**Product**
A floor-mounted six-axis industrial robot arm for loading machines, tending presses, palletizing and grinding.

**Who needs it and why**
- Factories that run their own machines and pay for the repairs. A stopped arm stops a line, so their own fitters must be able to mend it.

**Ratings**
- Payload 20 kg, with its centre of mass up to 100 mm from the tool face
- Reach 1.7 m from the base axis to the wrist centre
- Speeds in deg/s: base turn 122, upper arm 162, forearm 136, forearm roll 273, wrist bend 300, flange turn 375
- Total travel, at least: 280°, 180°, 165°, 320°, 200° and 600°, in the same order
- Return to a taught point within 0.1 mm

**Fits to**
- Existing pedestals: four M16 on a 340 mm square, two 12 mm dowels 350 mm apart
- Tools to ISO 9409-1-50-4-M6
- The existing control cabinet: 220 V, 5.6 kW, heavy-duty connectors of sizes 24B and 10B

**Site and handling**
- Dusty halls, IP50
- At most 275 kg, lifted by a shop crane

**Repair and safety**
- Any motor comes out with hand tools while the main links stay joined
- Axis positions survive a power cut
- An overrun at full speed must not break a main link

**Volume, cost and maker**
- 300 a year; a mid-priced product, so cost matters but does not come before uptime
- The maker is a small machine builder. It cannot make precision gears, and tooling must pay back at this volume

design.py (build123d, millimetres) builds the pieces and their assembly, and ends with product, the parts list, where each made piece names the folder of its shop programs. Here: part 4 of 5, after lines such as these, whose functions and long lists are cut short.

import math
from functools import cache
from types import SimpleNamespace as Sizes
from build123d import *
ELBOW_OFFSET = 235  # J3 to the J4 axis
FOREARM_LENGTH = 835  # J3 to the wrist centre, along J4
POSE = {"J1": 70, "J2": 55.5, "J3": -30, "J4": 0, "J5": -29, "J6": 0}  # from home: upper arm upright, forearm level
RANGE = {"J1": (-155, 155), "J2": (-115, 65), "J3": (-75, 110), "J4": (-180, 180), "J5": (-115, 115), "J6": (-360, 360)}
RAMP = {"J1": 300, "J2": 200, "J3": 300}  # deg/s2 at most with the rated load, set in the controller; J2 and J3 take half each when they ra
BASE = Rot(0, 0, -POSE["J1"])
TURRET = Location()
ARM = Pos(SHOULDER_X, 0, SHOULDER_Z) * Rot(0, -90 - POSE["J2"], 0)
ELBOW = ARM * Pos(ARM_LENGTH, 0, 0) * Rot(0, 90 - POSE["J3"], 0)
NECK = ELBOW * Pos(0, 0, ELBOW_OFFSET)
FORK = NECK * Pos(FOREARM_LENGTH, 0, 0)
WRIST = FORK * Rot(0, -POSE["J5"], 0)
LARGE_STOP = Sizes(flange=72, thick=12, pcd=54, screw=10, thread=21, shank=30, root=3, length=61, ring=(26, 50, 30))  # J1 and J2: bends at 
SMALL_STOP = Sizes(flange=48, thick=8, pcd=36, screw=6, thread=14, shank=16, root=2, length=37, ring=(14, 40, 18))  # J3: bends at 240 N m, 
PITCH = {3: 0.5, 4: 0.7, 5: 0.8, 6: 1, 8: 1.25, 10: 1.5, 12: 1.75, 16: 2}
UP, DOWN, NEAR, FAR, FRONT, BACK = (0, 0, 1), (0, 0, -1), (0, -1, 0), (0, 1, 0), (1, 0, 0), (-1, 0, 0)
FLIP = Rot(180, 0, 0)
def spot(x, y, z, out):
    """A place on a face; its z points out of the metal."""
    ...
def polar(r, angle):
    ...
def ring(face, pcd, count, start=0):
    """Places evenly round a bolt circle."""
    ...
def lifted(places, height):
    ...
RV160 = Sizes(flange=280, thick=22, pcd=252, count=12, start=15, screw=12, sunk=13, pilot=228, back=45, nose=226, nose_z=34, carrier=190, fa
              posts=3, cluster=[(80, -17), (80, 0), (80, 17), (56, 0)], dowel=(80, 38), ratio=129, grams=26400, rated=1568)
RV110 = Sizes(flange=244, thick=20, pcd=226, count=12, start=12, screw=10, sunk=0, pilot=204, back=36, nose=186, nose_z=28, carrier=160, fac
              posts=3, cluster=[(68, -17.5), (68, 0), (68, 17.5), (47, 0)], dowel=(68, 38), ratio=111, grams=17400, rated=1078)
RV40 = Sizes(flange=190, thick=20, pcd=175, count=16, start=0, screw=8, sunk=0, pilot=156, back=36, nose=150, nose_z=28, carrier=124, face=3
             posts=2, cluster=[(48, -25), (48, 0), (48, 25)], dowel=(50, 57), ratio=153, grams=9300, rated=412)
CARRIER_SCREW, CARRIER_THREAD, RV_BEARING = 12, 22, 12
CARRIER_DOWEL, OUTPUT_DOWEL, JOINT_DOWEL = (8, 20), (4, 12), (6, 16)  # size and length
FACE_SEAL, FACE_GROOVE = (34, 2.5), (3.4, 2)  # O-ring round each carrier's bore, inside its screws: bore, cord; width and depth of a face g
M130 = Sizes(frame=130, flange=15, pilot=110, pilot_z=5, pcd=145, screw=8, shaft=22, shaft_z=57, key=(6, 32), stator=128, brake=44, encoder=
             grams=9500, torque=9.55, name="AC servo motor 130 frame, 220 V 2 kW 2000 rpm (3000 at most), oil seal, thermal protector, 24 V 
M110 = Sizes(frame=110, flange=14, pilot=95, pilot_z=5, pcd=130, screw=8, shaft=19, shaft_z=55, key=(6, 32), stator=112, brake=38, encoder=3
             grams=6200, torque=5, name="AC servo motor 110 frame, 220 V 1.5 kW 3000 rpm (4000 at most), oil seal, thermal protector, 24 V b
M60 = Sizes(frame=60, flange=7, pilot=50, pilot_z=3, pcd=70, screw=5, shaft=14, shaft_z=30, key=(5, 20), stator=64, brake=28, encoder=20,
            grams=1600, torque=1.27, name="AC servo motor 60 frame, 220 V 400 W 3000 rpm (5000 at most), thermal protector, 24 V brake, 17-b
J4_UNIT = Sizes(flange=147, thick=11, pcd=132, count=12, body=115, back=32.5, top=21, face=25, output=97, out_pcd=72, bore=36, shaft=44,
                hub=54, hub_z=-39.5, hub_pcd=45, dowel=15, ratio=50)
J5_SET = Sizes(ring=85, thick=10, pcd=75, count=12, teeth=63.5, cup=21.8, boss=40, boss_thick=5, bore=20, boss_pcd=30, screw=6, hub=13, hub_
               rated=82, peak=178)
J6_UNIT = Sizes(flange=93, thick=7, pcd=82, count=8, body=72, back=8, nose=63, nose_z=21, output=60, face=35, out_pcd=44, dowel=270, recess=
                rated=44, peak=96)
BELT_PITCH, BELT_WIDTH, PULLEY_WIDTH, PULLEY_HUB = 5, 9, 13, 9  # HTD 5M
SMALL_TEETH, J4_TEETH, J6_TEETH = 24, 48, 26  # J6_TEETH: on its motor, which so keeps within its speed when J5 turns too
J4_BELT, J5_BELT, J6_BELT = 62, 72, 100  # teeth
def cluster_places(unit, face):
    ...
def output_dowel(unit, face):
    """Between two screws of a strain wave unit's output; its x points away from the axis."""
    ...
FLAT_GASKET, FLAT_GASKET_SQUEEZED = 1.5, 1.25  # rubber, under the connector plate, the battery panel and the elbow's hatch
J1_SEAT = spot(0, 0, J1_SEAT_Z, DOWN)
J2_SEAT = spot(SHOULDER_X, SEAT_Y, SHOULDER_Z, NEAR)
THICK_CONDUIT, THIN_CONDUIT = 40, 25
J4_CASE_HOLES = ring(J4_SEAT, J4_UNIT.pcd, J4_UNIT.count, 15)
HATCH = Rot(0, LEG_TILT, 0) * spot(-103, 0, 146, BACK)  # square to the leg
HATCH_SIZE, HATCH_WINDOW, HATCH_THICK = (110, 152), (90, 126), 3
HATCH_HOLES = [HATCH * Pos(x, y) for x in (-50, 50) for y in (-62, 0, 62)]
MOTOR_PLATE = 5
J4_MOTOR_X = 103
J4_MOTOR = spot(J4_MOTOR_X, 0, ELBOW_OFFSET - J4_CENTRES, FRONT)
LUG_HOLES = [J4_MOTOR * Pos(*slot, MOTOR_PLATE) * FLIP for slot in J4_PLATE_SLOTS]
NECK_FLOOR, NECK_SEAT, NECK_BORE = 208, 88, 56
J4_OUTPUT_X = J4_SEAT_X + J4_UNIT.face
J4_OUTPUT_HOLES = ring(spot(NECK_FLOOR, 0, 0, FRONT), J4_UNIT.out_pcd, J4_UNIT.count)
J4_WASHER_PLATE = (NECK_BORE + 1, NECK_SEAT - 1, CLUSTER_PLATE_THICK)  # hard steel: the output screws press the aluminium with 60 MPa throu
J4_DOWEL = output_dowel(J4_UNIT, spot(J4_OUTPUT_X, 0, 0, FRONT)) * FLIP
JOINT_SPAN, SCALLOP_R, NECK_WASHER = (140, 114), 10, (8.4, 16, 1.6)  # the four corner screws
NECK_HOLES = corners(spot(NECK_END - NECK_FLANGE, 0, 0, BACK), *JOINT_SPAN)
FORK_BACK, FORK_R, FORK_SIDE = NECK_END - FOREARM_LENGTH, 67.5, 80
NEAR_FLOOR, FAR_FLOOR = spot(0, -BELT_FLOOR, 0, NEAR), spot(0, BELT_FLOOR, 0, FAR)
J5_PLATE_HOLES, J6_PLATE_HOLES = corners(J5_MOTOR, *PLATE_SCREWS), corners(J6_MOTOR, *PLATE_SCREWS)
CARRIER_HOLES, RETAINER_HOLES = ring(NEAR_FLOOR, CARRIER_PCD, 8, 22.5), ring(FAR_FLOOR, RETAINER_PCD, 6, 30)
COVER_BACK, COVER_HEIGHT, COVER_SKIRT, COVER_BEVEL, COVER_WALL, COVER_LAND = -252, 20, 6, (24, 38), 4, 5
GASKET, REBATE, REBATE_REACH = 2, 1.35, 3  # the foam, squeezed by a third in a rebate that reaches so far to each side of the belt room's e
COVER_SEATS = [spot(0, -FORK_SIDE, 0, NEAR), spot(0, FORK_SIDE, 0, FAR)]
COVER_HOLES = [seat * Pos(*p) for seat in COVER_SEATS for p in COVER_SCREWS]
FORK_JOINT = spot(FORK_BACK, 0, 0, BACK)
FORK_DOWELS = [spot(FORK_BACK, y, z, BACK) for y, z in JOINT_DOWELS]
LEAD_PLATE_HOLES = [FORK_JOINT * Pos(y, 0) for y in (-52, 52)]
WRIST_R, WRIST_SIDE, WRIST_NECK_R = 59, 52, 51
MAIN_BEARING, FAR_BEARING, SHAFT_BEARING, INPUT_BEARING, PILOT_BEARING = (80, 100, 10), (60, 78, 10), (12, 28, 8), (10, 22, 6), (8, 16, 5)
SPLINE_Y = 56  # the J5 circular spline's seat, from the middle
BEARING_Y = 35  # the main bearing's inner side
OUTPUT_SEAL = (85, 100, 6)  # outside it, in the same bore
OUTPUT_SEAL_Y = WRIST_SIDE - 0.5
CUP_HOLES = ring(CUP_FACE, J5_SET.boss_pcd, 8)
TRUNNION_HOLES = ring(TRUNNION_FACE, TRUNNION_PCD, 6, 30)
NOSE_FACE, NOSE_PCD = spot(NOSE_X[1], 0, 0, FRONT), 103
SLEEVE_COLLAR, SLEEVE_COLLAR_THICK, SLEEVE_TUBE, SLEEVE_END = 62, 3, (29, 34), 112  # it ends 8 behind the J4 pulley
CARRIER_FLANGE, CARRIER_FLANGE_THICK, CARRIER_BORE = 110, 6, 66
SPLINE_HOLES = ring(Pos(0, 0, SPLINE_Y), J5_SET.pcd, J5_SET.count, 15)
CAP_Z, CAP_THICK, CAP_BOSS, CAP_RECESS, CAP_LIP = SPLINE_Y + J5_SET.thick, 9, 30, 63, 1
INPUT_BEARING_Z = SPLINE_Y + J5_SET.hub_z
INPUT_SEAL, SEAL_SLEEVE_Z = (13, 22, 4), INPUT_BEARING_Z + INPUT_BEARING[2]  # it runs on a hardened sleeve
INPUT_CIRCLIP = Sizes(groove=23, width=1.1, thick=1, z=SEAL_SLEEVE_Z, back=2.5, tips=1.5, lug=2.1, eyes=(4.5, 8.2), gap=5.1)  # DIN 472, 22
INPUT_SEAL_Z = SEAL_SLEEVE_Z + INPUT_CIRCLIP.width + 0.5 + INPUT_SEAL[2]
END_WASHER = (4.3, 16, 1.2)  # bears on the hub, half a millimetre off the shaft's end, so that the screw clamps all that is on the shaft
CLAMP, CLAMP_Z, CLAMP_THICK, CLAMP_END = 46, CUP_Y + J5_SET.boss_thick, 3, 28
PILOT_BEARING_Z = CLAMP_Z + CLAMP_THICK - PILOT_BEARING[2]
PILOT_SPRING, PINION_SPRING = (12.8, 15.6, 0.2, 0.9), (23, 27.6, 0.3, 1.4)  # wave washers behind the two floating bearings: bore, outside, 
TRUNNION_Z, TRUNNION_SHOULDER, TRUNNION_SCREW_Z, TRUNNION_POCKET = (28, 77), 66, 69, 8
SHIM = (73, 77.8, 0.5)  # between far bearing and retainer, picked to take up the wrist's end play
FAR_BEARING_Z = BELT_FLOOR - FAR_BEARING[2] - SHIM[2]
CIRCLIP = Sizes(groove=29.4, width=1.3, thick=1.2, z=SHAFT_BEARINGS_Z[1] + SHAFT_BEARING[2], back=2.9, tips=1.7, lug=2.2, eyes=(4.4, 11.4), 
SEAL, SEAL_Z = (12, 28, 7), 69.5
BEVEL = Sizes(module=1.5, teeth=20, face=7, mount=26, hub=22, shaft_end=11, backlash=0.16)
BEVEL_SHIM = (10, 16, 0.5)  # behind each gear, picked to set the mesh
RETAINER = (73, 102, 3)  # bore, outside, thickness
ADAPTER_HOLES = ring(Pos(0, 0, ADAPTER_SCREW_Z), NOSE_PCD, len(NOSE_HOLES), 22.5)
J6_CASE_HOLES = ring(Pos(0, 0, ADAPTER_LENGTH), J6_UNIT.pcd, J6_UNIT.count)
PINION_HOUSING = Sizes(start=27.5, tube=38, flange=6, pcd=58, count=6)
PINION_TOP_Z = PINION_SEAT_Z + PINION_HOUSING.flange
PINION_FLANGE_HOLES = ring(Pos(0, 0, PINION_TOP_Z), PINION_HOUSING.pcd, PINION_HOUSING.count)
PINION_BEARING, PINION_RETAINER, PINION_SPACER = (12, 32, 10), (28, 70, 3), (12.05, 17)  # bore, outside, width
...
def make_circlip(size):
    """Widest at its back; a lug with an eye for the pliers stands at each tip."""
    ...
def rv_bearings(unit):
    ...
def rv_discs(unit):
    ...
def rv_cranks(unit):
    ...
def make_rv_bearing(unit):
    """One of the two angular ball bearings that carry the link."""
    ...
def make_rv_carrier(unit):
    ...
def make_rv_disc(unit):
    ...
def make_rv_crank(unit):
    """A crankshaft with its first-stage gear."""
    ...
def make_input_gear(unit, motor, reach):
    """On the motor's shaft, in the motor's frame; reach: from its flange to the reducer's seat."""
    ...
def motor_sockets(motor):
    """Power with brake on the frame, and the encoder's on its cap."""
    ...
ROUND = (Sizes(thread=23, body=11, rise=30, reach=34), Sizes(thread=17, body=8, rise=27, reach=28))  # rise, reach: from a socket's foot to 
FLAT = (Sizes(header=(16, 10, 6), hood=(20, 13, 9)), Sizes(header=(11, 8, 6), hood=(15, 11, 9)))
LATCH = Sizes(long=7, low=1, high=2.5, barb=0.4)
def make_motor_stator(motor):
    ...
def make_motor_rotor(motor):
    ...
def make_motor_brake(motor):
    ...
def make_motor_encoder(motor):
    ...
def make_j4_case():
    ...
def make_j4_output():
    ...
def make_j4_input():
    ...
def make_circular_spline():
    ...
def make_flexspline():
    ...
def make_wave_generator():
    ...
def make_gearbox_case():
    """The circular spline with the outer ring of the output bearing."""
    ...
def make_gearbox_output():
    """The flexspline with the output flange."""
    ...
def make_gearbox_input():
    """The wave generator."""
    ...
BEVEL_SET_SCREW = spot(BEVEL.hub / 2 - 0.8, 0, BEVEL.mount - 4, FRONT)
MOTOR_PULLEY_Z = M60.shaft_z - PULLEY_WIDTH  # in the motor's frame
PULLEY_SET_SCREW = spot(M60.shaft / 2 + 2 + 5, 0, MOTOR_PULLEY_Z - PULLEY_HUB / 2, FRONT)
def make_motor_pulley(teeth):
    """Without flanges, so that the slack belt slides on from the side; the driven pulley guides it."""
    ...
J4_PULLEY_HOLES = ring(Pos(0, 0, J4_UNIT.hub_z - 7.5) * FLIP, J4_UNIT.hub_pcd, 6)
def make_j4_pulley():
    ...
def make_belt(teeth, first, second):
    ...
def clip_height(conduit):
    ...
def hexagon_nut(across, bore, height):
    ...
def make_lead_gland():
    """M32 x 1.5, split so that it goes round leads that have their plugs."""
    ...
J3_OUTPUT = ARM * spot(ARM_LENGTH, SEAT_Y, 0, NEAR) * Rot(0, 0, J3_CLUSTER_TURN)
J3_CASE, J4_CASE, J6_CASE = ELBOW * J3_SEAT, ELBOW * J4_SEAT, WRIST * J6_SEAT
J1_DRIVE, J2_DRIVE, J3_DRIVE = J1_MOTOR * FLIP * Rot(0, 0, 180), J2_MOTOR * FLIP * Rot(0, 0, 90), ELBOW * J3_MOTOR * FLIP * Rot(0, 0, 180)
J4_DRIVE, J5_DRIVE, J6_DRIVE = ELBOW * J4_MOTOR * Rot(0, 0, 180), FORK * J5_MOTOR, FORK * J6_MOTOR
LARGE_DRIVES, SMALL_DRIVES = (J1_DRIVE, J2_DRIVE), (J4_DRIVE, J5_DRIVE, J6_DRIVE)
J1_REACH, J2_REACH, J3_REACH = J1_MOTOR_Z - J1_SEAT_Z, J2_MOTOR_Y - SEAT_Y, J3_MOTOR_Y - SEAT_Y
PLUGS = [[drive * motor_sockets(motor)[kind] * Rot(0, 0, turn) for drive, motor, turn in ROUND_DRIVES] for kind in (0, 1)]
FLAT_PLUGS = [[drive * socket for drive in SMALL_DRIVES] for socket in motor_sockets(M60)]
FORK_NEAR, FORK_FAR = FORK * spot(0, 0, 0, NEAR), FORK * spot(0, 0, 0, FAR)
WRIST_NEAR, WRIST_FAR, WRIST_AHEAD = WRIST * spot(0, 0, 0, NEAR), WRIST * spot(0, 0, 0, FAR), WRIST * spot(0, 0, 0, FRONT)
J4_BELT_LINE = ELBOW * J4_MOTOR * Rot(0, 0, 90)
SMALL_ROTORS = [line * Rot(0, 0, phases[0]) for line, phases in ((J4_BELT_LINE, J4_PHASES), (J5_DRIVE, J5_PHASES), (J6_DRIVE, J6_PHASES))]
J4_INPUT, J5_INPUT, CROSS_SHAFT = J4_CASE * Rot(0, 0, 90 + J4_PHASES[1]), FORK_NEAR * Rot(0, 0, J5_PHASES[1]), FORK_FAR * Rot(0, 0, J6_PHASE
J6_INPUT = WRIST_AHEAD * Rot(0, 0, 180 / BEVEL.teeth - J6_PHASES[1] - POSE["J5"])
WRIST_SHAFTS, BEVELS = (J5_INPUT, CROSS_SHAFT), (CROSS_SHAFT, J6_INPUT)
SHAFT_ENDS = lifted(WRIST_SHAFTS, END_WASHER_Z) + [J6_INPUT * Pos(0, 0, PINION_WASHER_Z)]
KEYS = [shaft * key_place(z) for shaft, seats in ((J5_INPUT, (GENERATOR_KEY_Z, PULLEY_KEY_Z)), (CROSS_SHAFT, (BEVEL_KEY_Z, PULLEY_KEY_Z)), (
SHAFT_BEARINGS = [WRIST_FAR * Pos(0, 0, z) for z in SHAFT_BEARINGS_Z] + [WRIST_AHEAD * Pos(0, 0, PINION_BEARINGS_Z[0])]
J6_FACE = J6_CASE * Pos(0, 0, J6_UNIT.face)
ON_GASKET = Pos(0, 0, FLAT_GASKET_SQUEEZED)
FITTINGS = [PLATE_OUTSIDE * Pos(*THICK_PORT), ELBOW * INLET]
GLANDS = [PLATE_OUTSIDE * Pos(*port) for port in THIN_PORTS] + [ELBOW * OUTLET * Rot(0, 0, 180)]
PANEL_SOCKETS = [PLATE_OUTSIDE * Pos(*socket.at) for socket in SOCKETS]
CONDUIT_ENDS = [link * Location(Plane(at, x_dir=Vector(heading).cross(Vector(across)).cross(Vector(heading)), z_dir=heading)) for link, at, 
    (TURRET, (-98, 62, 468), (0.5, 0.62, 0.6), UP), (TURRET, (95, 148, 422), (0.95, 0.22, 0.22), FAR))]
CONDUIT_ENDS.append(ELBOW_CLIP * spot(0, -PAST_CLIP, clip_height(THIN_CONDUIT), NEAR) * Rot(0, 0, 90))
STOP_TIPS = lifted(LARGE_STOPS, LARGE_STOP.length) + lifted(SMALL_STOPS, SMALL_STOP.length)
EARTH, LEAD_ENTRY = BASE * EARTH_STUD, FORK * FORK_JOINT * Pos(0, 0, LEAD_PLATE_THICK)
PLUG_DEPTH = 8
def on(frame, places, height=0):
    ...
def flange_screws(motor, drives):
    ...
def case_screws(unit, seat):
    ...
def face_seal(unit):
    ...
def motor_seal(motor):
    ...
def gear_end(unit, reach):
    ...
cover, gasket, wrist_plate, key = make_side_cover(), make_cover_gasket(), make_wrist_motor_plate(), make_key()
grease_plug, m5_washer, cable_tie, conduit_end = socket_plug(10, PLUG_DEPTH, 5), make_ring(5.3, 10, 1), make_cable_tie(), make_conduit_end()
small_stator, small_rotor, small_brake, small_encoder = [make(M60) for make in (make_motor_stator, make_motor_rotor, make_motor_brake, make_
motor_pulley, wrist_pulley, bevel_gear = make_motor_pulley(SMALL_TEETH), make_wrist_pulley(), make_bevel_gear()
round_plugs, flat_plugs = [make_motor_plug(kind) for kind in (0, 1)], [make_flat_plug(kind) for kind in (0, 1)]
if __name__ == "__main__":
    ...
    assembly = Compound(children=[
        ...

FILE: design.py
        *[J3_CASE * p * make_rv_bearing(RV40) for p in rv_bearings(RV40)],  # J3 main bearing
        J3_OUTPUT * make_rv_carrier(RV40),  # J3 carrier-1
        *[J3_OUTPUT * p * make_rv_disc(RV40) for p in rv_discs(RV40)],  # J3 cycloid disc
        *[J3_OUTPUT * p * make_rv_crank(RV40) for p in rv_cranks(RV40)],  # J3 crankshaft
        J3_DRIVE * make_input_gear(RV40, M110, J3_REACH),  # J3 input gear-1
        J3_DRIVE * gear_end(RV40, J3_REACH) * make_screw(6, 35),  # J3 gear screw-1
        J3_CASE * Pos(0, 0, -6) * make_o_ring(groove(RV40.pilot, 3), 3),  # J3 case seal-1
        J3_OUTPUT * face_seal(RV40) * make_o_ring(*FACE_SEAL),  # J3 carrier seal-1
        *[p * make_screw(8, 35) for p in case_screws(RV40, J3_CASE)],  # J3 case screw
        J3_DRIVE * make_motor_stator(M110),  # J3 motor stator-1
        J3_DRIVE * make_motor_rotor(M110),  # J3 motor rotor-1
        J3_DRIVE * make_motor_brake(M110),  # J3 motor brake-1
        J3_DRIVE * make_motor_encoder(M110),  # J3 motor encoder-1
        J3_DRIVE * motor_seal(M110) * make_o_ring(*M110.seal),  # J3 motor seal-1
        *[p * make_screw(8, 25) for p in flange_screws(M110, [J3_DRIVE])],  # J3 motor screw
        ELBOW * make_elbow_housing(),  # Elbow housing-1
        ELBOW * HATCH * make_hatch_gasket(),  # Hatch gasket-1
        ELBOW * HATCH * ON_GASKET * make_elbow_hatch(),  # Elbow hatch-1
        *[p * make_button_screw(4, 12) for p in on(ELBOW, HATCH_HOLES, FLAT_GASKET_SQUEEZED + HATCH_THICK)],  # Hatch screw
        # ---- the motors and belts of J4, J5 and J6
        *[p * small_stator for p in SMALL_DRIVES],  # Small motor stator
        *[p * small_rotor for p in SMALL_ROTORS],  # Small motor rotor
        *[p * small_brake for p in SMALL_DRIVES],  # Small motor brake
        *[p * small_encoder for p in SMALL_DRIVES],  # Small motor encoder
        *[p * flat_plugs[0] for p in FLAT_PLUGS[0]],  # Flat plug
        *[p * flat_plugs[1] for p in FLAT_PLUGS[1]],  # Flat encoder plug
        *[p * make_screw(5, 12) for p in flange_screws(M60, SMALL_DRIVES)],  # Small motor screw
        *[p * motor_pulley for p in SMALL_ROTORS[:2]],  # Motor pulley
        SMALL_ROTORS[2] * make_motor_pulley(J6_TEETH),  # J6 motor pulley-1
        *[p * PULLEY_SET_SCREW * socket_plug(4, 5, 2) for p in SMALL_ROTORS],  # Pulley set screw
        ELBOW * J4_MOTOR * make_j4_motor_plate(),  # J4 motor plate-1
        *[p * m5_washer for p in on(ELBOW, LUG_HOLES, MOTOR_PLATE)],  # J4 plate washer
        *[p * make_screw(5, 16) for p in on(ELBOW, LUG_HOLES, MOTOR_PLATE + 1)],  # J4 plate screw
        *[ELBOW * J4_MOTOR * Pos(0, TONGUE_TOP - MOTOR_PLATE, -along) * cable_tie for along in TIES],  # Cable tie
        *[p * wrist_plate for p in SMALL_DRIVES[1:]],  # Wrist motor plate
        *[p * m5_washer for p in on(FORK, J5_PLATE_HOLES + J6_PLATE_HOLES, MOTOR_PLATE)],  # Wrist plate washer
        *[p * make_screw(5, 14) for p in on(FORK, J5_PLATE_HOLES + J6_PLATE_HOLES, MOTOR_PLATE + 1)],  # Wrist plate screw
        J4_BELT_LINE * Pos(0, 0, MOTOR_PULLEY_Z) * make_belt(J4_BELT, SMALL_TEETH, J4_TEETH),  # J4 belt-1
        J5_DRIVE * Pos(0, 0, MOTOR_PULLEY_Z) * make_belt(J5_BELT, SMALL_TEETH, SMALL_TEETH),  # J5 belt-1
        J6_DRIVE * Pos(0, 0, MOTOR_PULLEY_Z) * make_belt(J6_BELT, J6_TEETH, SMALL_TEETH),  # J6 belt-1
        # ---- J4 and the forearm
        J4_CASE * make_j4_case(),  # J4 reducer case-1
        J4_CASE * make_j4_output(),  # J4 reducer output-1
        J4_INPUT * make_j4_input(),  # J4 reducer input-1
        J4_INPUT * make_j4_pulley(),  # J4 pulley-1
        *[p * make_screw(4, 12) for p in on(J4_INPUT, J4_PULLEY_HOLES)],  # J4 pulley screw
        *[p * make_screw(5, 25) for p in on(ELBOW, J4_CASE_HOLES, J4_UNIT.thick)],  # J4 case screw
        NECK * make_neck(),  # Neck-1
        NECK * spot(J4_OUTPUT_X, 0, 0, FRONT) * make_cable_sleeve(),  # Cable sleeve-1
        NECK * spot(NECK_FLOOR, 0, 0, FRONT) * make_j4_washer_plate(),  # J4 washer plate-1
        *[p * make_screw(5, 20) for p in on(NECK, J4_OUTPUT_HOLES, J4_WASHER_PLATE[2])],  # J4 output screw
        FORK * make_fork(),  # Fork-1
        *[p * make_dowel(JOINT_DOWEL) for p in on(FORK, FORK_DOWELS, -JOINT_DOWEL[1] / 2)],  # Dowel
        *[p * make_dowel(OUTPUT_DOWEL) for p in lifted([NECK * J4_DOWEL, output_dowel(J6_UNIT, J6_FACE)], -OUTPUT_DOWEL[1] / 2)],  # Output dowel
        *[p * make_ring(*NECK_WASHER) for p in on(NECK, NECK_HOLES)],  # Neck washer
        *[p * make_screw(8, 35) for p in on(NECK, NECK_HOLES, NECK_WASHER[2])],  # Neck screw
        FORK * FORK_JOINT * make_lead_plate(),  # Lead plate-1
        *[p * make_screw(4, 10) for p in on(FORK, LEAD_PLATE_HOLES, LEAD_PLATE_THICK)],  # Lead plate screw
        LEAD_ENTRY * make_lead_gland(),  # Lead gland-1
        LEAD_ENTRY * Pos(0, 0, -LEAD_PLATE_THICK - 7) * hexagon_nut(41, LEAD_GLAND.d, 7),  # Lead gland nut-1

        *[p * gasket for p in on(FORK, COVER_SEATS, REBATE - GASKET)],  # Cover gasket
        *[p * cover for p in on(FORK, COVER_SEATS)],  # Side cover
        *[p * make_screw(4, 12) for p in on(FORK, COVER_HOLES, COVER_LAND)],  # Cover screw
        # ---- J5
        FORK_NEAR * make_spline_carrier(),  # Spline carrier-1
        *[p * make_screw(4, 14) for p in on(FORK, CARRIER_HOLES, CARRIER_FLANGE_THICK)],  # Spline carrier screw
        FORK_NEAR * Pos(0, 0, BEARING_Y) * make_bearing(MAIN_BEARING, True),  # Main bearing inner-1
        FORK_NEAR * Pos(0, 0, BEARING_Y) * make_bearing(MAIN_BEARING, False),  # Main bearing outer-1
        WRIST_NEAR * Pos(0, 0, OUTPUT_SEAL_Y) * FLIP * make_shaft_seal(OUTPUT_SEAL),  # Output seal-1
        FORK_NEAR * Pos(0, 0, SPLINE_Y) * make_circular_spline(),  # Circular spline-1
        WRIST_NEAR * Pos(0, 0, SPLINE_Y) * make_flexspline(),  # Flexspline-1
        J5_INPUT * Pos(0, 0, SPLINE_Y) * make_wave_generator(),  # Wave generator-1
        WRIST_NEAR * make_cup_clamp(),  # Cup clamp-1
        *[p * make_screw(J5_SET.screw, 20) for p in on(WRIST, CUP_HOLES, J5_SET.boss_thick + CLAMP_THICK)],  # Cup screw
        J5_INPUT * make_input_shaft(),  # Input shaft-1
        WRIST_NEAR * Pos(0, 0, PILOT_BEARING_Z - PILOT_SPRING[3]) * make_wave_washer(PILOT_SPRING),  # Pilot wave washer-1
        FORK_NEAR * Pos(0, 0, PILOT_BEARING_Z) * make_bearing(PILOT_BEARING, True),  # Pilot bearing inner-1
        FORK_NEAR * Pos(0, 0, PILOT_BEARING_Z) * make_bearing(PILOT_BEARING, False),  # Pilot bearing outer-1
        FORK_NEAR * Pos(0, 0, INPUT_BEARING_Z) * make_bearing(INPUT_BEARING, True),  # Input bearing inner-1
        FORK_NEAR * Pos(0, 0, INPUT_BEARING_Z) * make_bearing(INPUT_BEARING, False),  # Input bearing outer-1
        FORK_NEAR * make_input_cap(),  # Input cap-1
        FORK_NEAR * Pos(0, 0, INPUT_CIRCLIP.z) * make_circlip(INPUT_CIRCLIP),  # Input circlip-1
        FORK_NEAR * Pos(0, 0, INPUT_SEAL_Z) * FLIP * make_shaft_seal(INPUT_SEAL),  # Input seal-1
        J5_INPUT * make_seal_sleeve(),  # Seal sleeve-1
        *[p * make_screw(4, 25) for p in on(FORK_NEAR, SPLINE_HOLES, J5_SET.thick + CAP_THICK)],  # Spline screw
        *[p * key for p in KEYS],  # Key
        *[p * wrist_pulley for p in WRIST_SHAFTS],  # Wrist pulley
        *[p * make_ring(*END_WASHER) for p in SHAFT_ENDS],  # Shaft end washer
        *[p * make_button_screw(4, 10) for p in lifted(SHAFT_ENDS, END_WASHER[2])],  # Shaft end screw
        WRIST * make_wrist_housing(),  # Wrist housing-1
        WRIST_FAR * make_trunnion(),  # Trunnion-1
        *[p * make_screw(4, 25) for p in on(WRIST, TRUNNION_HOLES, TRUNNION_SCREW_Z - WRIST_SIDE)],  # Trunnion screw
        FORK_FAR * Pos(0, 0, FAR_BEARING_Z) * make_bearing(FAR_BEARING, True),  # Far bearing inner-1
        FORK_FAR * Pos(0, 0, FAR_BEARING_Z) * make_bearing(FAR_BEARING, False),  # Far bearing outer-1
        FORK * FAR_FLOOR * FLIP * make_ring(*SHIM),  # Shim-1
        FORK * FAR_FLOOR * make_bearing_retainer(),  # Bearing retainer-1
        *[p * make_screw(4, 10) for p in on(FORK, RETAINER_HOLES, RETAINER[2])],  # Retainer screw
        # ---- J6
        CROSS_SHAFT * make_cross_shaft(),  # Cross shaft-1
        J6_INPUT * make_pinion_shaft(),  # Pinion shaft-1
        *[p * make_bearing(SHAFT_BEARING, True) for p in SHAFT_BEARINGS],  # Shaft bearing inner
        *[p * make_bearing(SHAFT_BEARING, False) for p in SHAFT_BEARINGS],  # Shaft bearing outer
        WRIST_AHEAD * Pos(0, 0, PINION_BEARINGS_Z[1]) * make_bearing(PINION_BEARING, True),  # Pinion bearing inner-1
        WRIST_AHEAD * Pos(0, 0, PINION_BEARINGS_Z[1]) * make_bearing(PINION_BEARING, False),  # Pinion bearing outer-1
        J6_INPUT * make_pinion_spacer(),  # Pinion spacer-1
        WRIST_FAR * Pos(0, 0, CIRCLIP.z) * make_circlip(CIRCLIP),  # Circlip-1
        WRIST_FAR * Pos(0, 0, SEAL_Z + SEAL[2]) * FLIP * make_shaft_seal(SEAL),  # Shaft seal-1
        *[p * make_ring(*BEVEL_SHIM) for p in lifted(BEVELS, BEVEL.mount)],  # Bevel shim
        *[p * bevel_gear for p in BEVELS],  # Bevel gear
        *[p * BEVEL_SET_SCREW * socket_plug(4, 4, 2) for p in BEVELS],  # Bevel set screw
        WRIST * NOSE_FACE * make_gearbox_adapter(),  # Gearbox adapter-1
        *[p * make_screw(4, 20) for p in on(WRIST * NOSE_FACE, ADAPTER_HOLES)],  # Adapter screw
        WRIST_AHEAD * make_pinion_housing(),  # Pinion housing-1
        WRIST_AHEAD * Pos(0, 0, PINION_BEARINGS_Z[0] - PINION_SPRING[3]) * make_wave_washer(PINION_SPRING),  # Pinion wave washer-1
        WRIST_AHEAD * Pos(0, 0, PINION_TOP_Z) * make_pinion_retainer(),  # Pinion retainer-1
        *[p * make_screw(4, 16) for p in on(WRIST_AHEAD, PINION_FLANGE_HOLES, PINION_RETAINER[2])],  # Pinion housing screw
        J6_CASE * make_gearbox_case(),  # J6 gearbox case-1
        J6_INPUT * Pos(0, 0, J6_SEAT_Z) * make_gearbox_input(),  # J6 gearbox input-1
        J6_CASE * make_gearbox_output(),  # J6 gearbox output-1
        *[p * make_screw(5, 16) for p in on(WRIST * NOSE_FACE, J6_CASE_HOLES, J6_UNIT.thick)],  # Gearbox screw
        J6_FACE * make_tool_flange(),  # Tool flange-1
        *[p * make_screw(5, 20) for p in on(J6_FACE, FLANGE_HOLES)],  # Tool flange screw
    ])

    # ============================================================ product
    def all_of(name, last, first=1):
        return [f"{name}-{k}" for k in range(first, last + 1)]

    def each(number, *names):
        return [f"{name}-{number}" for name in names]

    def xyz(place):
        return [round(v, 3) for v in place.position]

    def way(place, heading=UP):
        return [round(v, 5) for v in (place * Pos(*heading)).position - place.position]

    def made(name, material, finish):
        return {name: {"folder": name.lower().replace(" ", "_"), "material": material, "finish": finish}}

    def bought(what, material, finish, parts):
        """parts: each piece's grams, and its threads if it has any."""
        return {name: {"bought": what, "material": material, "finish": finish, "grams": round(facts[0], 1), **({"threads": facts[1]} if facts[1:] else {})}
                for name, facts in ((name, facts if isinstance(facts, tuple) else (facts,)) for name, facts in parts.items())}

    def standard(what, *names, finish="blackened steel"):
        return {name: {"bought": what, "finish": finish} for name in names}

    def threads(places, d, depth, male=False, pitch=None):
        return [{"male": male, "d": d, "pitch": pitch or PITCH[d], "from": xyz(p), "to": xyz(p * Pos(0, 0, -depth))} for p in places]

    def reducer(axis, size, unit):
        what, g = f"cycloidal reducer, size {size}, {unit.ratio} to 1, {unit.rated} N m, with its input gear", unit.grams
        inside = {f"{axis} main bearing": 2.4 * unit.carrier, f"{axis} carrier": (0.32 * g, threads(cluster_places(unit, Pos(0, 0, unit.face)), CARRIER_SCREW, CARRIER_THREAD)),
                  f"{axis} cycloid disc": 0.1 * g, f"{axis} crankshaft": 0.07 * g / unit.posts, f"{axis} input gear": 260}
        return bought(what, "bearing steel 100Cr6", "bright steel", inside) | bought(what, "alloy steel 42CrMo4", "bright steel" if unit is RV160 else "blackened steel", {f"{axis} reducer case": 0.34 * g})

    def servo(name, motor):
        g, sockets = motor.grams, [threads([p * Pos(0, 0, 14)], plug.thread, 10, True, 1) if motor is not M60 else [] for p, plug in zip(motor_sockets(motor), ROUND)]
        end = threads([Pos(0, 0, motor.shaft_z)], 6, 16) if motor is not M60 else []
        return bought(motor.name, "steel and aluminium", "black paint", {f"{name} stator": (0.55 * g, sockets[0]), f"{name} brake": 0.19 * g, f"{name} encoder": (0.04 * g, sockets[1])}) | \
            bought(motor.name, "steel", "bright steel", {f"{name} rotor": (0.22 * g, end)})

    def o_ring(name, d, cord):
        return standard(f"ORING {groove(d, cord):g}x{cord}", name, finish="black rubber")

    def rv_parts(axis, unit):
        return each(1, f"{axis} carrier") + all_of(f"{axis} cycloid disc", 2) + all_of(f"{axis} crankshaft", unit.posts)

    def rv_case(axis):
        return each(1, f"{axis} reducer case") + all_of(f"{axis} main bearing", 2)

    def motor_case(name, number):
        return each(number, f"{name} stator", f"{name} brake", f"{name} encoder")

    def hinge(name, on_body, moves, place):
        limits = {"range": [end - POSE[name] for end in RANGE[name]]} if name in RANGE else {}
        return {"name": name, "type": "hinge", "on": on_body, "moves": moves, "at": xyz(place), "axis": way(place), **limits}

    def put(names, place=None, travel=0, heading=UP):
        return {"put": names if isinstance(names, list) else [names], **({"from": way(place, heading), "travel": travel} if place else {})}

    def group(name, steps, place, travel, heading=UP):
        return [{"group": name, "steps": steps}, put("@" + name, place, travel, heading)]

    def fitted(name, how="opened"):
        # An O-ring is stretched over its pilot, a belt is hung over its flanged pulley and slid sideways onto the motor's plain one, a tie is drawn tight
        return {"put": [name], "in_place": how}

    def reducer_steps(axis, unit, seat):
        """The reducer goes onto its seat and is screwed down; a dab of grease keeps the carrier's O-ring in its groove."""
        return [*group(f"{axis} reducer", [put(rv_case(axis) + rv_parts(axis, unit)), fitted(f"{axis} case seal-1")], seat, 60),
                put(all_of(f"{axis} case screw", unit.count), seat, 45), put(f"{axis} carrier seal-1", seat, 10), put(f"Carrier dowel-{axis[1]}", seat, 15)]

    def drive_steps(axis, name, number, drive):
        """The seal is laid in its groove; the motor gets its input gear, goes into the reducer, and is screwed down and plugged."""
        steps = [put(motor_case(name, number) + each(number, f"{name} rotor")), put(f"{axis} input gear-1", drive, 50), put(f"{axis} gear screw-1", drive, 65)]
        return [put(f"{name} seal-{number}", drive, 40, DOWN), *group(f"{axis} motor", steps, drive, 130, DOWN), put(all_of(f"{name} screw", 4 * number, 4 * number - 3), drive, 220, DOWN),
                put(each(axis[1], "Motor plug", "Encoder plug"), drive, 15, FAR)]

    def small_motor_steps(number, plate):
        drive, rotor = SMALL_DRIVES[number - 1], SMALL_ROTORS[number - 1]
        return [put(motor_case("Small motor", number) + each(number, "Small motor rotor")), put(plate, drive, 35), put(all_of("Small motor screw", 4 * number, 4 * number - 3), drive, 120, DOWN),
                put(f"Motor pulley-{number}" if number < 3 else "J6 motor pulley-1", drive, 25), put(f"Pulley set screw-{number}", rotor * PULLEY_SET_SCREW, 10), put(each(number, "Flat plug", "Flat encoder plug"), drive, 10, FAR)]

    def stop_parts(k):
        """Pin, its screws, buffer, washer and end screw of the stop of J1, of J2, and of the two of J3."""
        size, n = ("Large", k) if k < 3 else ("Small", k - 2)
        return [[f"{size} stop pin-{n}"], all_of(f"{size} pin screw", 4 * n, 4 * n - 3), [f"{size} stop buffer-{n}"], [f"Stop washer-{k}"], [f"Stop screw-{k}"]]

    def stop_steps(*numbers):
        return [put(names, STOP_TIPS[k - 1], 60) for k in numbers for names in stop_parts(k)]

    def bearing(name, number=1):
        return each(number, f"{name} inner", f"{name} outer")

    LINKS = {"base": BASE, "turret": TURRET, "upper arm": ARM, "elbow": ELBOW, "forearm": FORK}

    def lead_size(axis, kind):
        """kind 0: power with brake; kind 1: encoder."""
        return 6 if kind else 9.5 if axis < 4 else 7

    def via(body, point, heading):
        return [body, xyz(LINKS[body] * Pos(*point)), way(LINKS[body], Vector(heading).normalized())]

    def leaves(body, place, *offset, heading=UP):
        return [body, xyz(place * Pos(*offset)), way(place, heading)]

    def enters(body, place, *offset):
        return leaves(body, place, *offset, heading=DOWN)

    def in_clip(body, clip, conduit):
        return leaves(body, clip, 0, 0, clip_height(conduit), heading=NEAR)

    def in_plug(body, axis, kind):
        return leaves(body, PLUGS[kind][axis - 1], ROUND[kind].reach, 0, ROUND[kind].rise, heading=BACK)

    def in_socket(body, axis, kind, side):
        hood = FLAT[kind].hood
        return leaves(body, FLAT_PLUGS[kind][axis - 4], hood[0] / 2 * side, 0, (hood[2] + LATCH.low) / 2, heading=(-side, 0, 0))

    def at_end(body, axis):
        return leaves(body, CONDUIT_ENDS[axis - 1], 0, 0, 0)

    def from_end(body, axis, kind):
        return leaves(body, CONDUIT_ENDS[axis - 1], GLAND_LEADS[kind][0], 0, 0)

    def in_gland(body, axis, kind):
        return leaves(body, GLANDS[axis - 1], GLAND_LEADS[kind][0], 0, -12)

    def cable(d, *through):
        return {"d": d, "finish": "black plastic" if d >= THIN_CONDUIT else "black rubber", "through": list(through)}

    def in_thick_port(axis, kind):
        return polar(11.5, (205, 160, 250, 295, 25, 340, 115, 70)[2 * (axis - 3) + kind])

    def base_lead(axis, kind):
        """From a panel socket to the conduit that takes it on."""
        end = in_gland("base", axis, kind) if axis < 3 else leaves("base", FITTINGS[0], *in_thick_port(axis, kind), 0)
        start = enters("base", PANEL_SOCKETS[kind], (MODULE, MODULE / 2)[kind] * (axis - 3.5), 0, -14)
        span = Vector(end[1]) - Vector(start[1])
        bend = Vector(start[1]) + span / 2 + Vector(start[2]) * min(span.length / 2, 48)
        return cable(lead_size(axis, kind), start, leaves("base", Pos(bend), 0, 0, 0, heading=span.normalized()), end)

    def elbow_lead(axis, kind, *through):
        return cable(lead_size(axis, kind), enters("elbow", FITTINGS[1], *in_thick_port(axis, kind), 0), *through)

    def coil(y, z):
        """One lead's way through the neck, from and to that place beside the J4 axis."""
        def at(t):
            r = math.hypot(y, z) + (COIL.radius - math.hypot(y, z)) * math.sin(math.pi * t)
            return Vector(COIL.start + (COIL.end - COIL.start) * t - FOREARM_LENGTH, *polar(r, math.degrees(math.atan2(z, y)) + 360 * COIL.turns * t))

        return [via("forearm", at(t), at(t + 0.001) - at(t - 0.001)) for t in (k / (4 * COIL.turns) for k in range(1, 4 * COIL.turns))]

    def wrist_lead(axis, kind):
        """Tied to the tongue, then through the hollow J4; a metre of it, coiled in the neck, takes up the twist. Past the gland it has slack to draw its motor out."""
        side, level = 1 if kind == axis - 5 else -1, 1 if axis == 5 else -1
        y, z, gland_ends = side * LEAD_PITCH / 2, level * LEAD_PITCH / 2, (FORK_BACK - LEAD_PLATE_THICK - LEAD_GLAND.high, FORK_BACK - LEAD_PLATE_THICK + LEAD_GLAND.thread)
        tied = J4_MOTOR.position.Z + TONGUE_TOP + 7 + 3.5 * level
        inlet = [via("elbow", (56 - 5 * side, -46, 206 + 5 * level), (-0.8, 0.6, 0.25)), via("elbow", (37 - 5 * side, -24, tied - 6), (0, 1, 0.3))]
        loop = {5: [((-212, 22 * side, 44 + 3 * side), (1, 0.2 * side, 0.25))],
                6: [((-214, 15 * side - 7, -44), (1, 0.2 * side - 0.2, -0.3)), ((-169.5, 22 * side - 12, -52), FRONT), ((-145.5, -2 * side - 12, -45 - 2 * side), (0, -side, 0.35))]}[axis]
        return elbow_lead(axis, kind, *inlet, *[via("elbow", (J4_MOTOR_X - along, 3.5 * side, tied), FRONT) for along in (J4_PLATE.end, TIES[0] - 4)],
                          *[via("elbow", (x, y, ELBOW_OFFSET + z), FRONT) for x in (SLEEVE_END + 10, NECK_FLOOR + 10)], *coil(y, z), *[via("forearm", (x, y, z), FRONT) for x in gland_ends],
                          *[via("forearm", *point) for point in loop], in_socket("forearm", axis, kind, -1 if axis == 5 else 1))

    WHITE, BLUE, BLACK = "#ecebe4 paint", "#8fa5cc paint", "black paint"
    J6_NAME = f"strain wave reducer, unit 20 with output bearing and seal, high-torque type, hub bored 10 with keyway, {J6_UNIT.ratio} to 1, {J6_UNIT.rated} N m"
    product = {
        "name": "R6-2017 six-axis industrial robot",
        "yearly": 300,
        # The foundry delivers the A356 castings heat-treated to T6 and the iron ones stress-relieved, as their casting sheets say; they are machined afterwards
        "pieces": {
            **made("Base", "cast iron", BLACK), **made("Turret", "ductile iron", WHITE), **made("Upper arm", "aluminium A356", WHITE), **made("Elbow housing", "aluminium A356", WHITE),
            **made("Neck", "aluminium A356", WHITE), **made("Fork", "aluminium A356", WHITE), **made("Side cover", "aluminium A356", BLUE), **made("Wrist housing", "aluminium A356", WHITE),
            **made("Cable sleeve", "acetal (POM)", "white plastic"), **made("Spline carrier", "steel C45", "bright steel"), **made("Input cap", "steel C45", "bright steel"),
            **made("Cup clamp", "steel C45", "bright steel"), **made("Input shaft", "steel C45", "bright steel"), **made("Cross shaft", "steel C45", "bright steel"),
            **made("Trunnion", "steel C45", "bright steel"), **made("Gearbox adapter", "aluminium 6061-T6", "aluminium"), **made("Tool flange", "steel C45", "nickel steel"),
            **made("Bearing retainer", "mild steel S235", "zinc steel"), **made("Wrist motor plate", "mild steel S235", "zinc steel"), **made("J4 motor plate", "mild steel S235", "zinc steel"),
            **made("Connector plate", "mild steel S235", BLACK), **made("Battery panel", "mild steel S235", BLACK), **made("Conduit bracket", "structural steel S355", BLACK),
            **made("Elbow hatch", "aluminium 5052-H32", WHITE), **made("Rating plate", "aluminium 5052-H32", "aluminium"), **made("Cover gasket", "foam", "black rubber"),
            **made("Lead plate", "aluminium 5052-H32", "aluminium"), **made("Battery board", "FR4", "green"),
            **made("Large stop pin", "structural steel S355", "zinc steel"), **made("Small stop pin", "structural steel S355", "zinc steel"),
            **made("J2 washer plate", "wear steel 450 HB", "zinc steel"), **made("J3 washer plate", "wear steel 450 HB", "zinc steel"),
            **made("J4 washer plate", "wear steel 450 HB", "zinc steel"), **made("Pinion retainer", "mild steel S235", "zinc steel"), **made("Pinion spacer", "steel C45", "bright steel"),
            **made("Pinion shaft", "steel C45", "bright steel"), **made("Pinion housing", "aluminium 6061-T6", "aluminium"), **made("Seal sleeve", "steel C45", "bright steel"),
            **made("Plate gasket", "rubber NBR", "black rubber"), **made("Panel gasket", "rubber NBR", "black rubber"), **made("Hatch gasket", "rubber NBR", "black rubber"),
            **reducer("J1", "160E", RV160), **reducer("J2", "110E", RV110), **reducer("J3", "40E", RV40),
            **servo("Large motor", M130), **servo("J3 motor", M110), **servo("Small motor", M60),
            **bought(f"strain wave reducer, hollow shaft unit 32, {J4_UNIT.ratio} to 1, 76 N m", "steel", "bright steel", {
                "J4 reducer case": 2100, "J4 reducer output": (800, threads(ring(Pos(0, 0, J4_UNIT.face), J4_UNIT.out_pcd, J4_UNIT.count), 5, 7.5)),
                "J4 reducer input": (300, threads(ring(Pos(0, 0, J4_UNIT.hub_z) * FLIP, J4_UNIT.hub_pcd, 6), 4, 6))}),
            **bought(f"strain wave reducer in three parts, size 25, high-torque type, hub bored 10 with keyway, {J5_SET.ratio} to 1, {J5_SET.rated} N m", "steel", "bright steel", {
                "Circular spline": 180, "Flexspline": 70, "Wave generator": 170}),
            **bought(J6_NAME, "steel", "blackened steel", {"J6 gearbox case": 540}),
            **bought(J6_NAME, "steel", "bright steel", {
                "J6 gearbox input": 100, "J6 gearbox output": (440, threads(ring(Pos(0, 0, J6_UNIT.face), J6_UNIT.out_pcd, len(FLANGE_HOLES), 22.5), 5, 10))}),
            **bought(f"mitre gear, module {BEVEL.module}, {BEVEL.teeth} teeth, hardened, bore 10 with keyway", "hardened steel C45", "blackened steel", {"Bevel gear": (42, threads([BEVEL_SET_SCREW], 4, 3.8))}),
            **bought("timing pulley HTD 5M, 24 teeth, 9 mm belt, without flanges, bore 14, keyway", "aluminium", "aluminium", {"Motor pulley": (42, threads([PULLEY_SET_SCREW], 4, 4.6))}),
            **bought("timing pulley HTD 5M, 26 teeth, 9 mm belt, without flanges, bore 14, keyway", "aluminium", "aluminium", {"J6 motor pulley": (48, threads([PULLEY_SET_SCREW], 4, 4.6))}),
            **bought("timing pulley HTD 5M, 24 teeth, 9 mm belt, two flanges, bore 10, keyway", "steel C45", "blackened steel", {"Wrist pulley": 92}),
            **bought("timing pulley HTD 5M, 48 teeth, 9 mm belt, flange mounting", "aluminium", "aluminium", {"J4 pulley": 110}),
            **{f"{axis} belt": {"bought": f"timing belt HTD 5M, 9 wide, endless, {teeth * BELT_PITCH} long, {teeth} teeth", "material": "rubber", "finish": "black rubber", "grams": round(0.17 * teeth)}
               for axis, teeth in (("J4", J4_BELT), ("J5", J5_BELT), ("J6", J6_BELT))},
            **bought("sealed ball bearing 6816 C4, thin section 80 x 100 x 10, 15 kN", "bearing steel 100Cr6", "bright steel", {"Main bearing inner": 55, "Main bearing outer": 95}),
            **bought("sealed ball bearing 6812 C4, thin section 60 x 78 x 10, 11.4 kN", "bearing steel 100Cr6", "bright steel", {"Far bearing inner": 38, "Far bearing outer": 66}),
            **standard("BEARING 6001", "Shaft bearing inner", "Shaft bearing outer", finish="bright steel"),
            **standard("BEARING 6201", "Pinion bearing inner", "Pinion bearing outer", finish="bright steel"),
            **standard("BEARING 6900", "Input bearing inner", "Input bearing outer", finish="bright steel"),
            **standard("BEARING 688", "Pilot bearing inner", "Pilot bearing outer", finish="bright steel"),
            **bought("rotary shaft seal 12 x 28 x 7, type A, nbr", "rubber NBR", "black rubber", {"Shaft seal": 6}),
            **bought("rotary shaft seal 13 x 22 x 4, type A, nbr", "rubber NBR", "black rubber", {"Input seal": 2.2}),
            **bought("rotary shaft seal 85 x 100 x 6, type A, nbr", "rubber NBR", "black rubber", {"Output seal": 24}),
            **bought("wave spring washer for bearing 625, 15.6 x 12.8 x 0.2, 20 N", "spring steel", "blackened steel", {"Pilot wave washer": 0.1}),
            **bought("wave spring washer for bearing 6001, 27.6 x 23 x 0.3, 40 N", "spring steel", "blackened steel", {"Pinion wave washer": 0.4}),
            **bought("shim ring 10 x 16 x 0.5, steel, DIN 988", "steel", "bright steel", {"Bevel shim": 0.5}),
            **bought("large or penny washer M4, 16 x 1.2, zinc steel", "mild steel", "zinc steel", {"Shaft end washer": 1.8}),
            "Cable tie": {"bought": "cable tie 4.8 x 200, nylon, 220 N", "material": "PA6", "finish": "black plastic", "grams": 0.9, "flexible": True},
            "Circlip": {"bought": "bore circlip DIN 472 28 x 1.2, groove 29.4 x 1.3", "material": "spring steel", "finish": "blackened steel", "grams": 1.8, "flexible": True},
            "Input circlip": {"bought": "bore circlip DIN 472 22 x 1, groove 23 x 1.1", "material": "spring steel", "finish": "blackened steel", "grams": 1.1, "flexible": True},
            **bought("parallel key DIN6885 A 3 x 3 x 8, steel C45", "steel C45", "bright steel", {"Key": 0.5}),
            **o_ring("J1 case seal", RV160.pilot, 3), **o_ring("J2 case seal", RV110.pilot, 3), **o_ring("J3 case seal", RV40.pilot, 3),
            **standard("ORING {}x{}".format(*FACE_SEAL), "J1 carrier seal", "J2 carrier seal", "J3 carrier seal", finish="black rubber"),
            **standard("ORING {}x{}".format(*M130.seal), "Large motor seal", finish="black rubber"), **standard("ORING {}x{}".format(*M110.seal), "J3 motor seal", finish="black rubber"),
            **bought("eye bolt DIN580 M16, 700 kg, steel C15E, zinc-plated", "forged steel C15E", "zinc steel", {"Eyebolt": (273, threads([Location()], 16, 27, True))}),
            **bought("taper screw plug DIN906 M10x1, steel, hexagon socket 5", "steel", "blackened steel", {"Grease plug": (4, threads([Location()], 10, PLUG_DEPTH, True, 1))}),
            **bought("buffer ring {} x {} x {}, polyurethane 90 Shore A".format(*LARGE_STOP.ring), "TPU", "black plastic", {"Large stop buffer": 52}),
            **bought("buffer ring {} x {} x {}, polyurethane 90 Shore A".format(*SMALL_STOP.ring), "TPU", "black plastic", {"Small stop buffer": 23}),
            **bought("large or penny washer M6, 30 x 1.5, zinc steel", "mild steel", "zinc steel", {"Stop washer": 7.9}),
            **bought("bearing shim 73 x 77.8, steel, in steps of 0.05 from 0.3 to 0.7", "steel", "bright steel", {"Shim": 2.2}),
            **bought("bare ring terminal 6 mm2, M6", "copper, tinned", "tin", {"Earth lug": 2.1}),
            **bought("self-adhesive warning plate {} x {} x {}, aluminium, printed: prop whatever this motor holds up before it comes off".format(*WARNING), "aluminium", "#f2c21c paint", {"Warning plate": 1.8}),
            **bought("split cable gland M32 x 1.5, nylon, with an insert that grips four leads of 6 to 7 mm", "PA6", "black plastic", {"Lead gland": (34, threads([Location()], LEAD_GLAND.d, LEAD_GLAND.thread, True, 1.5))}),
            **bought("lock nut M32 x 1.5, nylon", "PA6", "black plastic", {"Lead gland nut": (5.5, threads([Pos(0, 0, 7)], LEAD_GLAND.d, 7, pitch=1.5))}),
            **bought("angled circular power plug M23, 8 poles, keyed, 630 V 30 A, for servo motors", "zinc", "black paint", {"Motor plug": (70, threads([Pos(0, 0, 14)], ROUND[0].thread, 9, pitch=1))}),
            **bought("angled circular signal plug M17, 7 poles, keyed, 60 V 3 A, for encoders", "zinc", "black paint", {"Encoder plug": (38, threads([Pos(0, 0, 14)], ROUND[1].thread, 9, pitch=1))}),
            **bought("flat latching power plug, 8 poles, keyed, 250 V 10 A, for 60 frame servo motors", "PA6", "black plastic", {"Flat plug": 4}),
            **bought("small flat latching signal plug, 7 poles, keyed, 30 V 1 A, for encoders", "PA6", "black plastic", {"Flat encoder plug": 2.5}),
            **bought("heavy-duty connector size 24B, keyed bulkhead housing with six modules, 400 V: three of 3 x 40 A, three of 12 x 10 A", "aluminium", "grey paint", {"Power socket": 330}),
            **bought("heavy-duty connector size 10B, keyed bulkhead housing with three modules of 12 x 10 A", "aluminium", "grey paint", {"Signal socket": 190}),
            **bought("flanged fitting for 40 mm corrugated conduit, with strain relief", "PA6", "black plastic", {"Conduit fitting": 55}),
            **bought("conduit gland M25 x 1.5 for 25 mm corrugated conduit, with a sealing insert that grips two leads, IP66", "PA6", "black plastic", {"Conduit gland": (22, threads([Location()], 25, 12, True, 1.5))}),
            **bought("lock nut M25 x 1.5", "PA6", "black plastic", {"Gland nut": (3, threads([Pos(0, 0, 6)], 25, 6, pitch=1.5))}),
            **bought("end cap for 25 mm corrugated conduit, with two lead holes", "TPE", "black rubber", {"Conduit end": 5}),
            **bought("one-screw clamp for 40 mm conduit, rubber-lined steel, M6", "steel", "zinc steel", {"Large clip": 32}),
            **bought("one-screw clamp for 25 mm conduit, rubber-lined steel, M6", "steel", "zinc steel", {"Small clip": 22}),
            **bought("brass board spacer 10 long, tapped M3 through", "brass", "brass", {"Standoff": (1.6, threads([Pos(0, 0, STANDOFF)], 3, STANDOFF))}),
            **standard("ISO2338 6x16", "Dowel", finish="bright steel"), **standard("ISO2338 8x20", "Carrier dowel", finish="bright steel"),
            **standard("ISO2338 4x12", "Output dowel", finish="bright steel"),
            **standard("ISO7089 M5", "J4 plate washer", "Wrist plate washer", finish="zinc steel"), **standard("ISO7089 M8", "Neck washer", finish="zinc steel"),
            **standard("ISO4026 M4x5", "Pulley set screw"), **standard("ISO4026 M4x4", "Bevel set screw"),
            **standard("ISO7380 M3x6", "Rating plate screw", finish="zinc steel"), **standard("ISO7380 M4x10", "Shaft end screw"), **standard("ISO7380 M4x12", "Hatch screw"),
            **standard("ISO7380 M6x12", "Stop screw"), **standard("ISO7040 M6", "Clip nut", finish="zinc steel"), **standard("ISO4762 M3x6", "Standoff screw", "Board screw"),
            **standard("ISO4762 M4x10", "Socket screw", "Retainer screw", "Lead plate screw"), **standard("ISO4762 M4x12", "J4 pulley screw", "Cover screw"),
            **standard("ISO4762 M4x14", "Spline carrier screw"), **standard("ISO4762 M4x16", "Pinion housing screw"), **standard("ISO4762 M4x20", "Adapter screw"),
            **standard("ISO4762 M4x25", "Trunnion screw", "Spline screw"), **standard("ISO4762 M5x10", "Battery panel screw", "Fitting screw"),
            **standard("ISO4762 M5x12", "Small motor screw"), **standard("ISO4762 M5x14", "Connector plate screw", "Wrist plate screw"),
            **standard("ISO4762 M5x16", "J4 plate screw", "Gearbox screw"), **standard("ISO4762 M5x20", "J4 output screw", "Tool flange screw"), **standard("ISO4762 M5x25", "J4 case screw"),
            **standard("ISO4762 M6x10", "Bracket screw", "Clip screw", "Earth screw"), **standard("ISO4762 M6x16", "Clip bolt"), **standard("ISO4762 M6x20", "Cup screw", "Small pin screw"),
            **standard("ISO4762 M6x25", "J2 gear screw"), **standard("ISO4762 M6x35", "J3 gear screw"), **standard("ISO4762 M6x60", "J1 gear screw"),
            **standard("ISO4762 M8x25", "Large motor screw", "J3 motor screw"), **standard("ISO4762 M8x35", "J3 case screw", "Neck screw"),
            **standard("ISO4762 M10x30", "Large pin screw"), **standard("ISO4762 M10x35", "J2 case screw"),
            **standard("ISO4762 M12x30", "J1 case screw"), **standard("ISO4762 M12x40", "J1 carrier screw", "J2 carrier screw", "J3 carrier screw"),
        },
        # Each cycloidal reducer's discs and crankshafts are listed with its carrier and its main bearings with its case, though they move between the two
        "bodies": {
            "base": ["Base-1"],

            "turret": [*each(1, "Turret", "Conduit bracket", "J1 case seal", "J2 case seal", "Large clip", "Warning plate"), *rv_case("J1"), *rv_case("J2"), *motor_case("Large motor", 1), *motor_case("Large motor", 2),
                       *all_of("J1 case screw", RV160.count), *all_of("J2 case screw", RV110.count), *all_of("Large motor seal", 2), *all_of("Large motor screw", 8), *all_of("Motor plug", 2),
                       *all_of("Encoder plug", 2), *all_of("Conduit end", 2), *all_of("Bracket screw", 2), *all_of("Small clip", 3), *all_of("Clip bolt", 3), *all_of("Clip nut", 3), "Clip screw-3",
                       *all_of("Grease plug", 3, 2)],
            "J1 rotor": ["Large motor rotor-1", "J1 input gear-1", "J1 gear screw-1"],
            "J2 rotor": ["Large motor rotor-2", "J2 input gear-1", "J2 gear screw-1"],
            "upper arm": [*each(1, "Upper arm", "J2 carrier seal", "J3 carrier seal"), *rv_parts("J2", RV110), *rv_parts("J3", RV40), *all_of("J2 carrier screw", 12), *all_of("J3 carrier screw", 6),
                          *all_of("Large clip", 3, 2), *all_of("Clip screw", 2), *[name for k in (2, 3, 4) for names in stop_parts(k) for name in names], *all_of("Grease plug", 5, 4),
                          *all_of("J2 washer plate", RV110.posts), *all_of("J3 washer plate", RV40.posts), *all_of("Carrier dowel", 3, 2)],
            "elbow": [*each(1, "Elbow housing", "Elbow hatch", "Hatch gasket", "J3 case seal", "J3 motor seal", "J4 motor plate", "J4 belt", "J4 reducer case"), *rv_case("J3"), *motor_case("J3 motor", 1),
                      *motor_case("Small motor", 1), *all_of("J3 case screw", RV40.count), *all_of("J3 motor screw", 4), *each(3, "Motor plug", "Encoder plug", "Conduit end"), *all_of("Hatch screw", 6),
                      *all_of("Small motor screw", 4), *all_of("J4 plate washer", 4), *all_of("J4 plate screw", 4), *all_of("J4 case screw", J4_UNIT.count), *all_of("Fitting screw", 8, 5),
                      *each(1, "Flat plug", "Flat encoder plug"), *all_of("Cable tie", 2), *each(4, "Small clip", "Clip screw"), "Conduit fitting-2", "Conduit gland-3", "Grease plug-6", *all_of("Warning plate", 3, 2)],
            "J3 rotor": each(1, "J3 motor rotor", "J3 input gear", "J3 gear screw"),
            "J4 rotor": each(1, "Small motor rotor", "Motor pulley", "Pulley set screw"),
            "J4 input": [*each(1, "J4 reducer input", "J4 pulley"), *all_of("J4 pulley screw", 6)],
            "forearm": [*each(1, "Neck", "Fork", "J4 reducer output", "Cable sleeve", "J5 belt", "J6 belt", "Spline carrier", "Circular spline", "Input cap", "Main bearing inner", "Input bearing outer",
                              "Far bearing outer", "Shim", "Bearing retainer", "Lead plate", "Lead gland", "Lead gland nut", "Input seal", "Input circlip", "Output dowel", "J4 washer plate"),
                        *all_of("Neck washer", 4), *all_of("Grease plug", 10, 9), *all_of("Flat plug", 3, 2), *all_of("Flat encoder plug", 3, 2),
                        *motor_case("Small motor", 2), *motor_case("Small motor", 3), *all_of("J4 output screw", J4_UNIT.count), *all_of("Dowel", 2), *all_of("Lead plate screw", 2),
                        *all_of("Neck screw", 4), *all_of("Cover gasket", 2), *all_of("Side cover", 2), *all_of("Cover screw", 10), *all_of("Small motor screw", 12, 5), *all_of("Wrist motor plate", 2),
                        *all_of("Wrist plate washer", 8), *all_of("Wrist plate screw", 8), *all_of("Spline carrier screw", 8), *all_of("Spline screw", J5_SET.count), *all_of("Retainer screw", 6), *all_of("Warning plate", 5, 4)],
            "J5 rotor": each(2, "Small motor rotor", "Motor pulley", "Pulley set screw"),
            "J5 input": [*each(1, "Input shaft", "Wave generator", "Pilot bearing inner", "Input bearing inner", "Seal sleeve", "Wrist pulley", "Shaft end washer", "Shaft end screw"), *all_of("Key", 2)],
            "J6 rotor": [*each(3, "Small motor rotor", "Pulley set screw"), "J6 motor pulley-1"],
            "wrist": [*each(1, "Wrist housing", "Flexspline", "Cup clamp", "Main bearing outer", "Output seal", "Pilot bearing outer", "Pilot wave washer", "Trunnion", "Far bearing inner", "Shaft seal",
                            "Gearbox adapter", "Pinion housing", "Pinion wave washer", "Pinion bearing outer", "Pinion retainer", "Circlip", "J6 gearbox case"),
                      *all_of("Cup screw", 8), *all_of("Trunnion screw", 6), *all_of("Shaft bearing outer", 3), *all_of("Adapter screw", 8),
                      *all_of("Pinion housing screw", PINION_HOUSING.count), *all_of("Gearbox screw", J6_UNIT.count), *all_of("Grease plug", 8, 7)],
            "cross shaft": [*each(1, "Cross shaft", "Bevel gear", "Bevel shim", "Bevel set screw"), *each(2, "Wrist pulley", "Shaft end washer", "Shaft end screw"), *all_of("Shaft bearing inner", 2),
                            *all_of("Key", 4, 3)],
            "J6 input": [*each(1, "Pinion shaft", "Pinion bearing inner", "Pinion spacer", "J6 gearbox input"), *each(2, "Bevel gear", "Bevel shim", "Bevel set screw"), *each(3, "Shaft end washer", "Shaft end screw"),
                         "Shaft bearing inner-3", *all_of("Key", 6, 5)],
            "flange": ["J6 gearbox output-1", "Tool flange-1", "Output dowel-2", *all_of("Tool flange screw", 8)],
        },
        # Cap screws are class 12.9, torqued and set with thread locker, and the flanges round the wrist's grease room get liquid sealant; neither is drawn
        # The bearing rings under "press" sit against a shoulder, those in aluminium castings after these are warmed; the circlips go in with pliers
        "joins": [
            *[[f"{a}-1", f"{b}-1", "press"] for a, b in (
                ("Cable sleeve", "Neck"), ("Main bearing outer", "Wrist housing"), ("Far bearing inner", "Trunnion"), ("Far bearing outer", "Fork"),
                ("Pilot bearing inner", "Input shaft"), ("Pinion bearing inner", "Pinion shaft"), ("Input bearing outer", "Input cap"), ("Shaft seal", "Trunnion"), ("Input seal", "Input cap"), ("Output seal", "Wrist housing"))],
            *[[f"Shaft bearing inner-{k}", "Cross shaft-1" if k < 3 else "Pinion shaft-1", "press"] for k in (1, 2, 3)],
            ["Output dowel-1", "J4 reducer output-1", "press"], ["Output dowel-2", "J6 gearbox output-1", "press"],
            *[[f"Carrier dowel-{k}", f"J{k} carrier-1", "press"] for k in (1, 2, 3)],
            ["Circlip-1", "Trunnion-1", "snap"], ["Input circlip-1", "Input cap-1", "snap"],
            *[each(k, "Cover gasket", "Side cover") + ["glue"] for k in (1, 2)],  # self-adhesive
            *[[f"Warning plate-{k}", name, "glue"] for k, name in enumerate(("Turret-1", "Elbow housing-1", "Elbow hatch-1", "Side cover-1", "Side cover-2"), 1)],
            *[[tie, "J4 motor plate-1", "tie"] for tie in all_of("Cable tie", 2)],
            *[each(k, plug, f"Small motor {part}") + ["snap"] for k in (1, 2, 3) for plug, part in (("Flat plug", "stator"), ("Flat encoder plug", "encoder"))],
        ],
        # The ranges are the controller's; the buffers of J1, J2 and J3 meet their lugs 2 to 10 degrees beyond
        "joints": [
            hinge("J1", "base", "turret", J1_SEAT * FLIP), hinge("J2", "turret", "upper arm", J2_SEAT), hinge("J3", "upper arm", "elbow", J3_CASE),
            hinge("J4", "elbow", "forearm", J4_CASE), hinge("J5", "forearm", "wrist", FORK_NEAR), hinge("J6", "wrist", "flange", J6_CASE),
            hinge("J1 rotor", "turret", "J1 rotor", J1_DRIVE), hinge("J2 rotor", "turret", "J2 rotor", J2_DRIVE), hinge("J3 rotor", "elbow", "J3 rotor", J3_DRIVE),
            hinge("J4 input", "elbow", "J4 input", J4_INPUT), hinge("J4 rotor", "elbow", "J4 rotor", J4_DRIVE),
            hinge("J5 input", "forearm", "J5 input", J5_INPUT), hinge("J5 rotor", "forearm", "J5 rotor", J5_DRIVE),
            hinge("J6 input", "wrist", "J6 input", J6_INPUT), hinge("cross shaft", "wrist", "cross shaft", CROSS_SHAFT), hinge("J6 rotor", "forearm", "J6 rotor", J6_DRIVE),
        ],
        # The cross shaft lies on the J5 axis, so the J6 rotor also turns 24/26 of a degree for each degree of J5; the couples leave that out
        "couples": [
            {"follows": "J1 rotor", "drive": "J1", "ratio": RV160.ratio, "between": ["J1 input gear-1", "J1 crankshaft-1"], "unit": True},
            {"follows": "J2 rotor", "drive": "J2", "ratio": RV110.ratio, "between": ["J2 input gear-1", "J2 crankshaft-1"], "unit": True},
            {"follows": "J3 rotor", "drive": "J3", "ratio": -RV40.ratio, "between": ["J3 input gear-1", "J3 crankshaft-1"], "unit": True},
            {"follows": "J4 input", "drive": "J4", "ratio": -J4_UNIT.ratio, "between": ["J4 reducer input-1", "J4 reducer output-1"], "unit": True},
            {"follows": "J4 rotor", "drive": "J4 input", "between": ["Motor pulley-1", "J4 pulley-1"], "belt": "J4 belt-1"},
            {"follows": "J5 input", "drive": "J5", "ratio": -J5_SET.ratio, "between": ["Wave generator-1", "Flexspline-1"], "unit": True},
            {"follows": "J5 rotor", "drive": "J5 input", "between": ["Motor pulley-2", "Wrist pulley-1"], "belt": "J5 belt-1"},
            {"follows": "J6 input", "drive": "J6", "ratio": -J6_UNIT.ratio, "between": ["J6 gearbox input-1", "J6 gearbox output-1"], "unit": True},
            {"follows": "cross shaft", "drive": "J6 input", "ratio": -1, "between": ["Bevel gear-1", "Bevel gear-2"]},
            {"follows": "J6 rotor", "drive": "cross shaft", "between": ["J6 motor pulley-1", "Wrist pulley-2"], "belt": "J6 belt-1"},
        ],
        # Rated: the motor's torque through its gearing at 85%, or the reducer's rating where that is less
        "drives": [
            {"joint": "J1", "by": each(1, "Large motor stator", "Large motor rotor"), "rated": round(0.85 * M130.torque * RV160.ratio), "peak": 3100, "speed": 122, "acceleration": RAMP["J1"], "brake": True},
            {"joint": "J2", "by": each(2, "Large motor stator", "Large motor rotor"), "rated": round(0.85 * M130.torque * RV110.ratio), "peak": 2690, "speed": 162, "acceleration": RAMP["J2"], "brake": True},
            {"joint": "J3", "by": each(1, "J3 motor stator", "J3 motor rotor"), "rated": RV40.rated, "peak": 1020, "speed": 136, "acceleration": RAMP["J3"], "brake": True},
            {"joint": "J4", "by": each(1, "Small motor stator", "Small motor rotor"), "rated": 76, "peak": 216, "speed": 273, "brake": True},
            {"joint": "J5", "by": each(2, "Small motor stator", "Small motor rotor"), "rated": J5_SET.rated, "peak": J5_SET.peak, "speed": 300, "brake": True},
            {"joint": "J6", "by": each(3, "Small motor stator", "Small motor rotor"), "rated": J6_UNIT.rated, "peak": J6_UNIT.peak, "speed": 375, "brake": True, "with": "J5"},
        ],
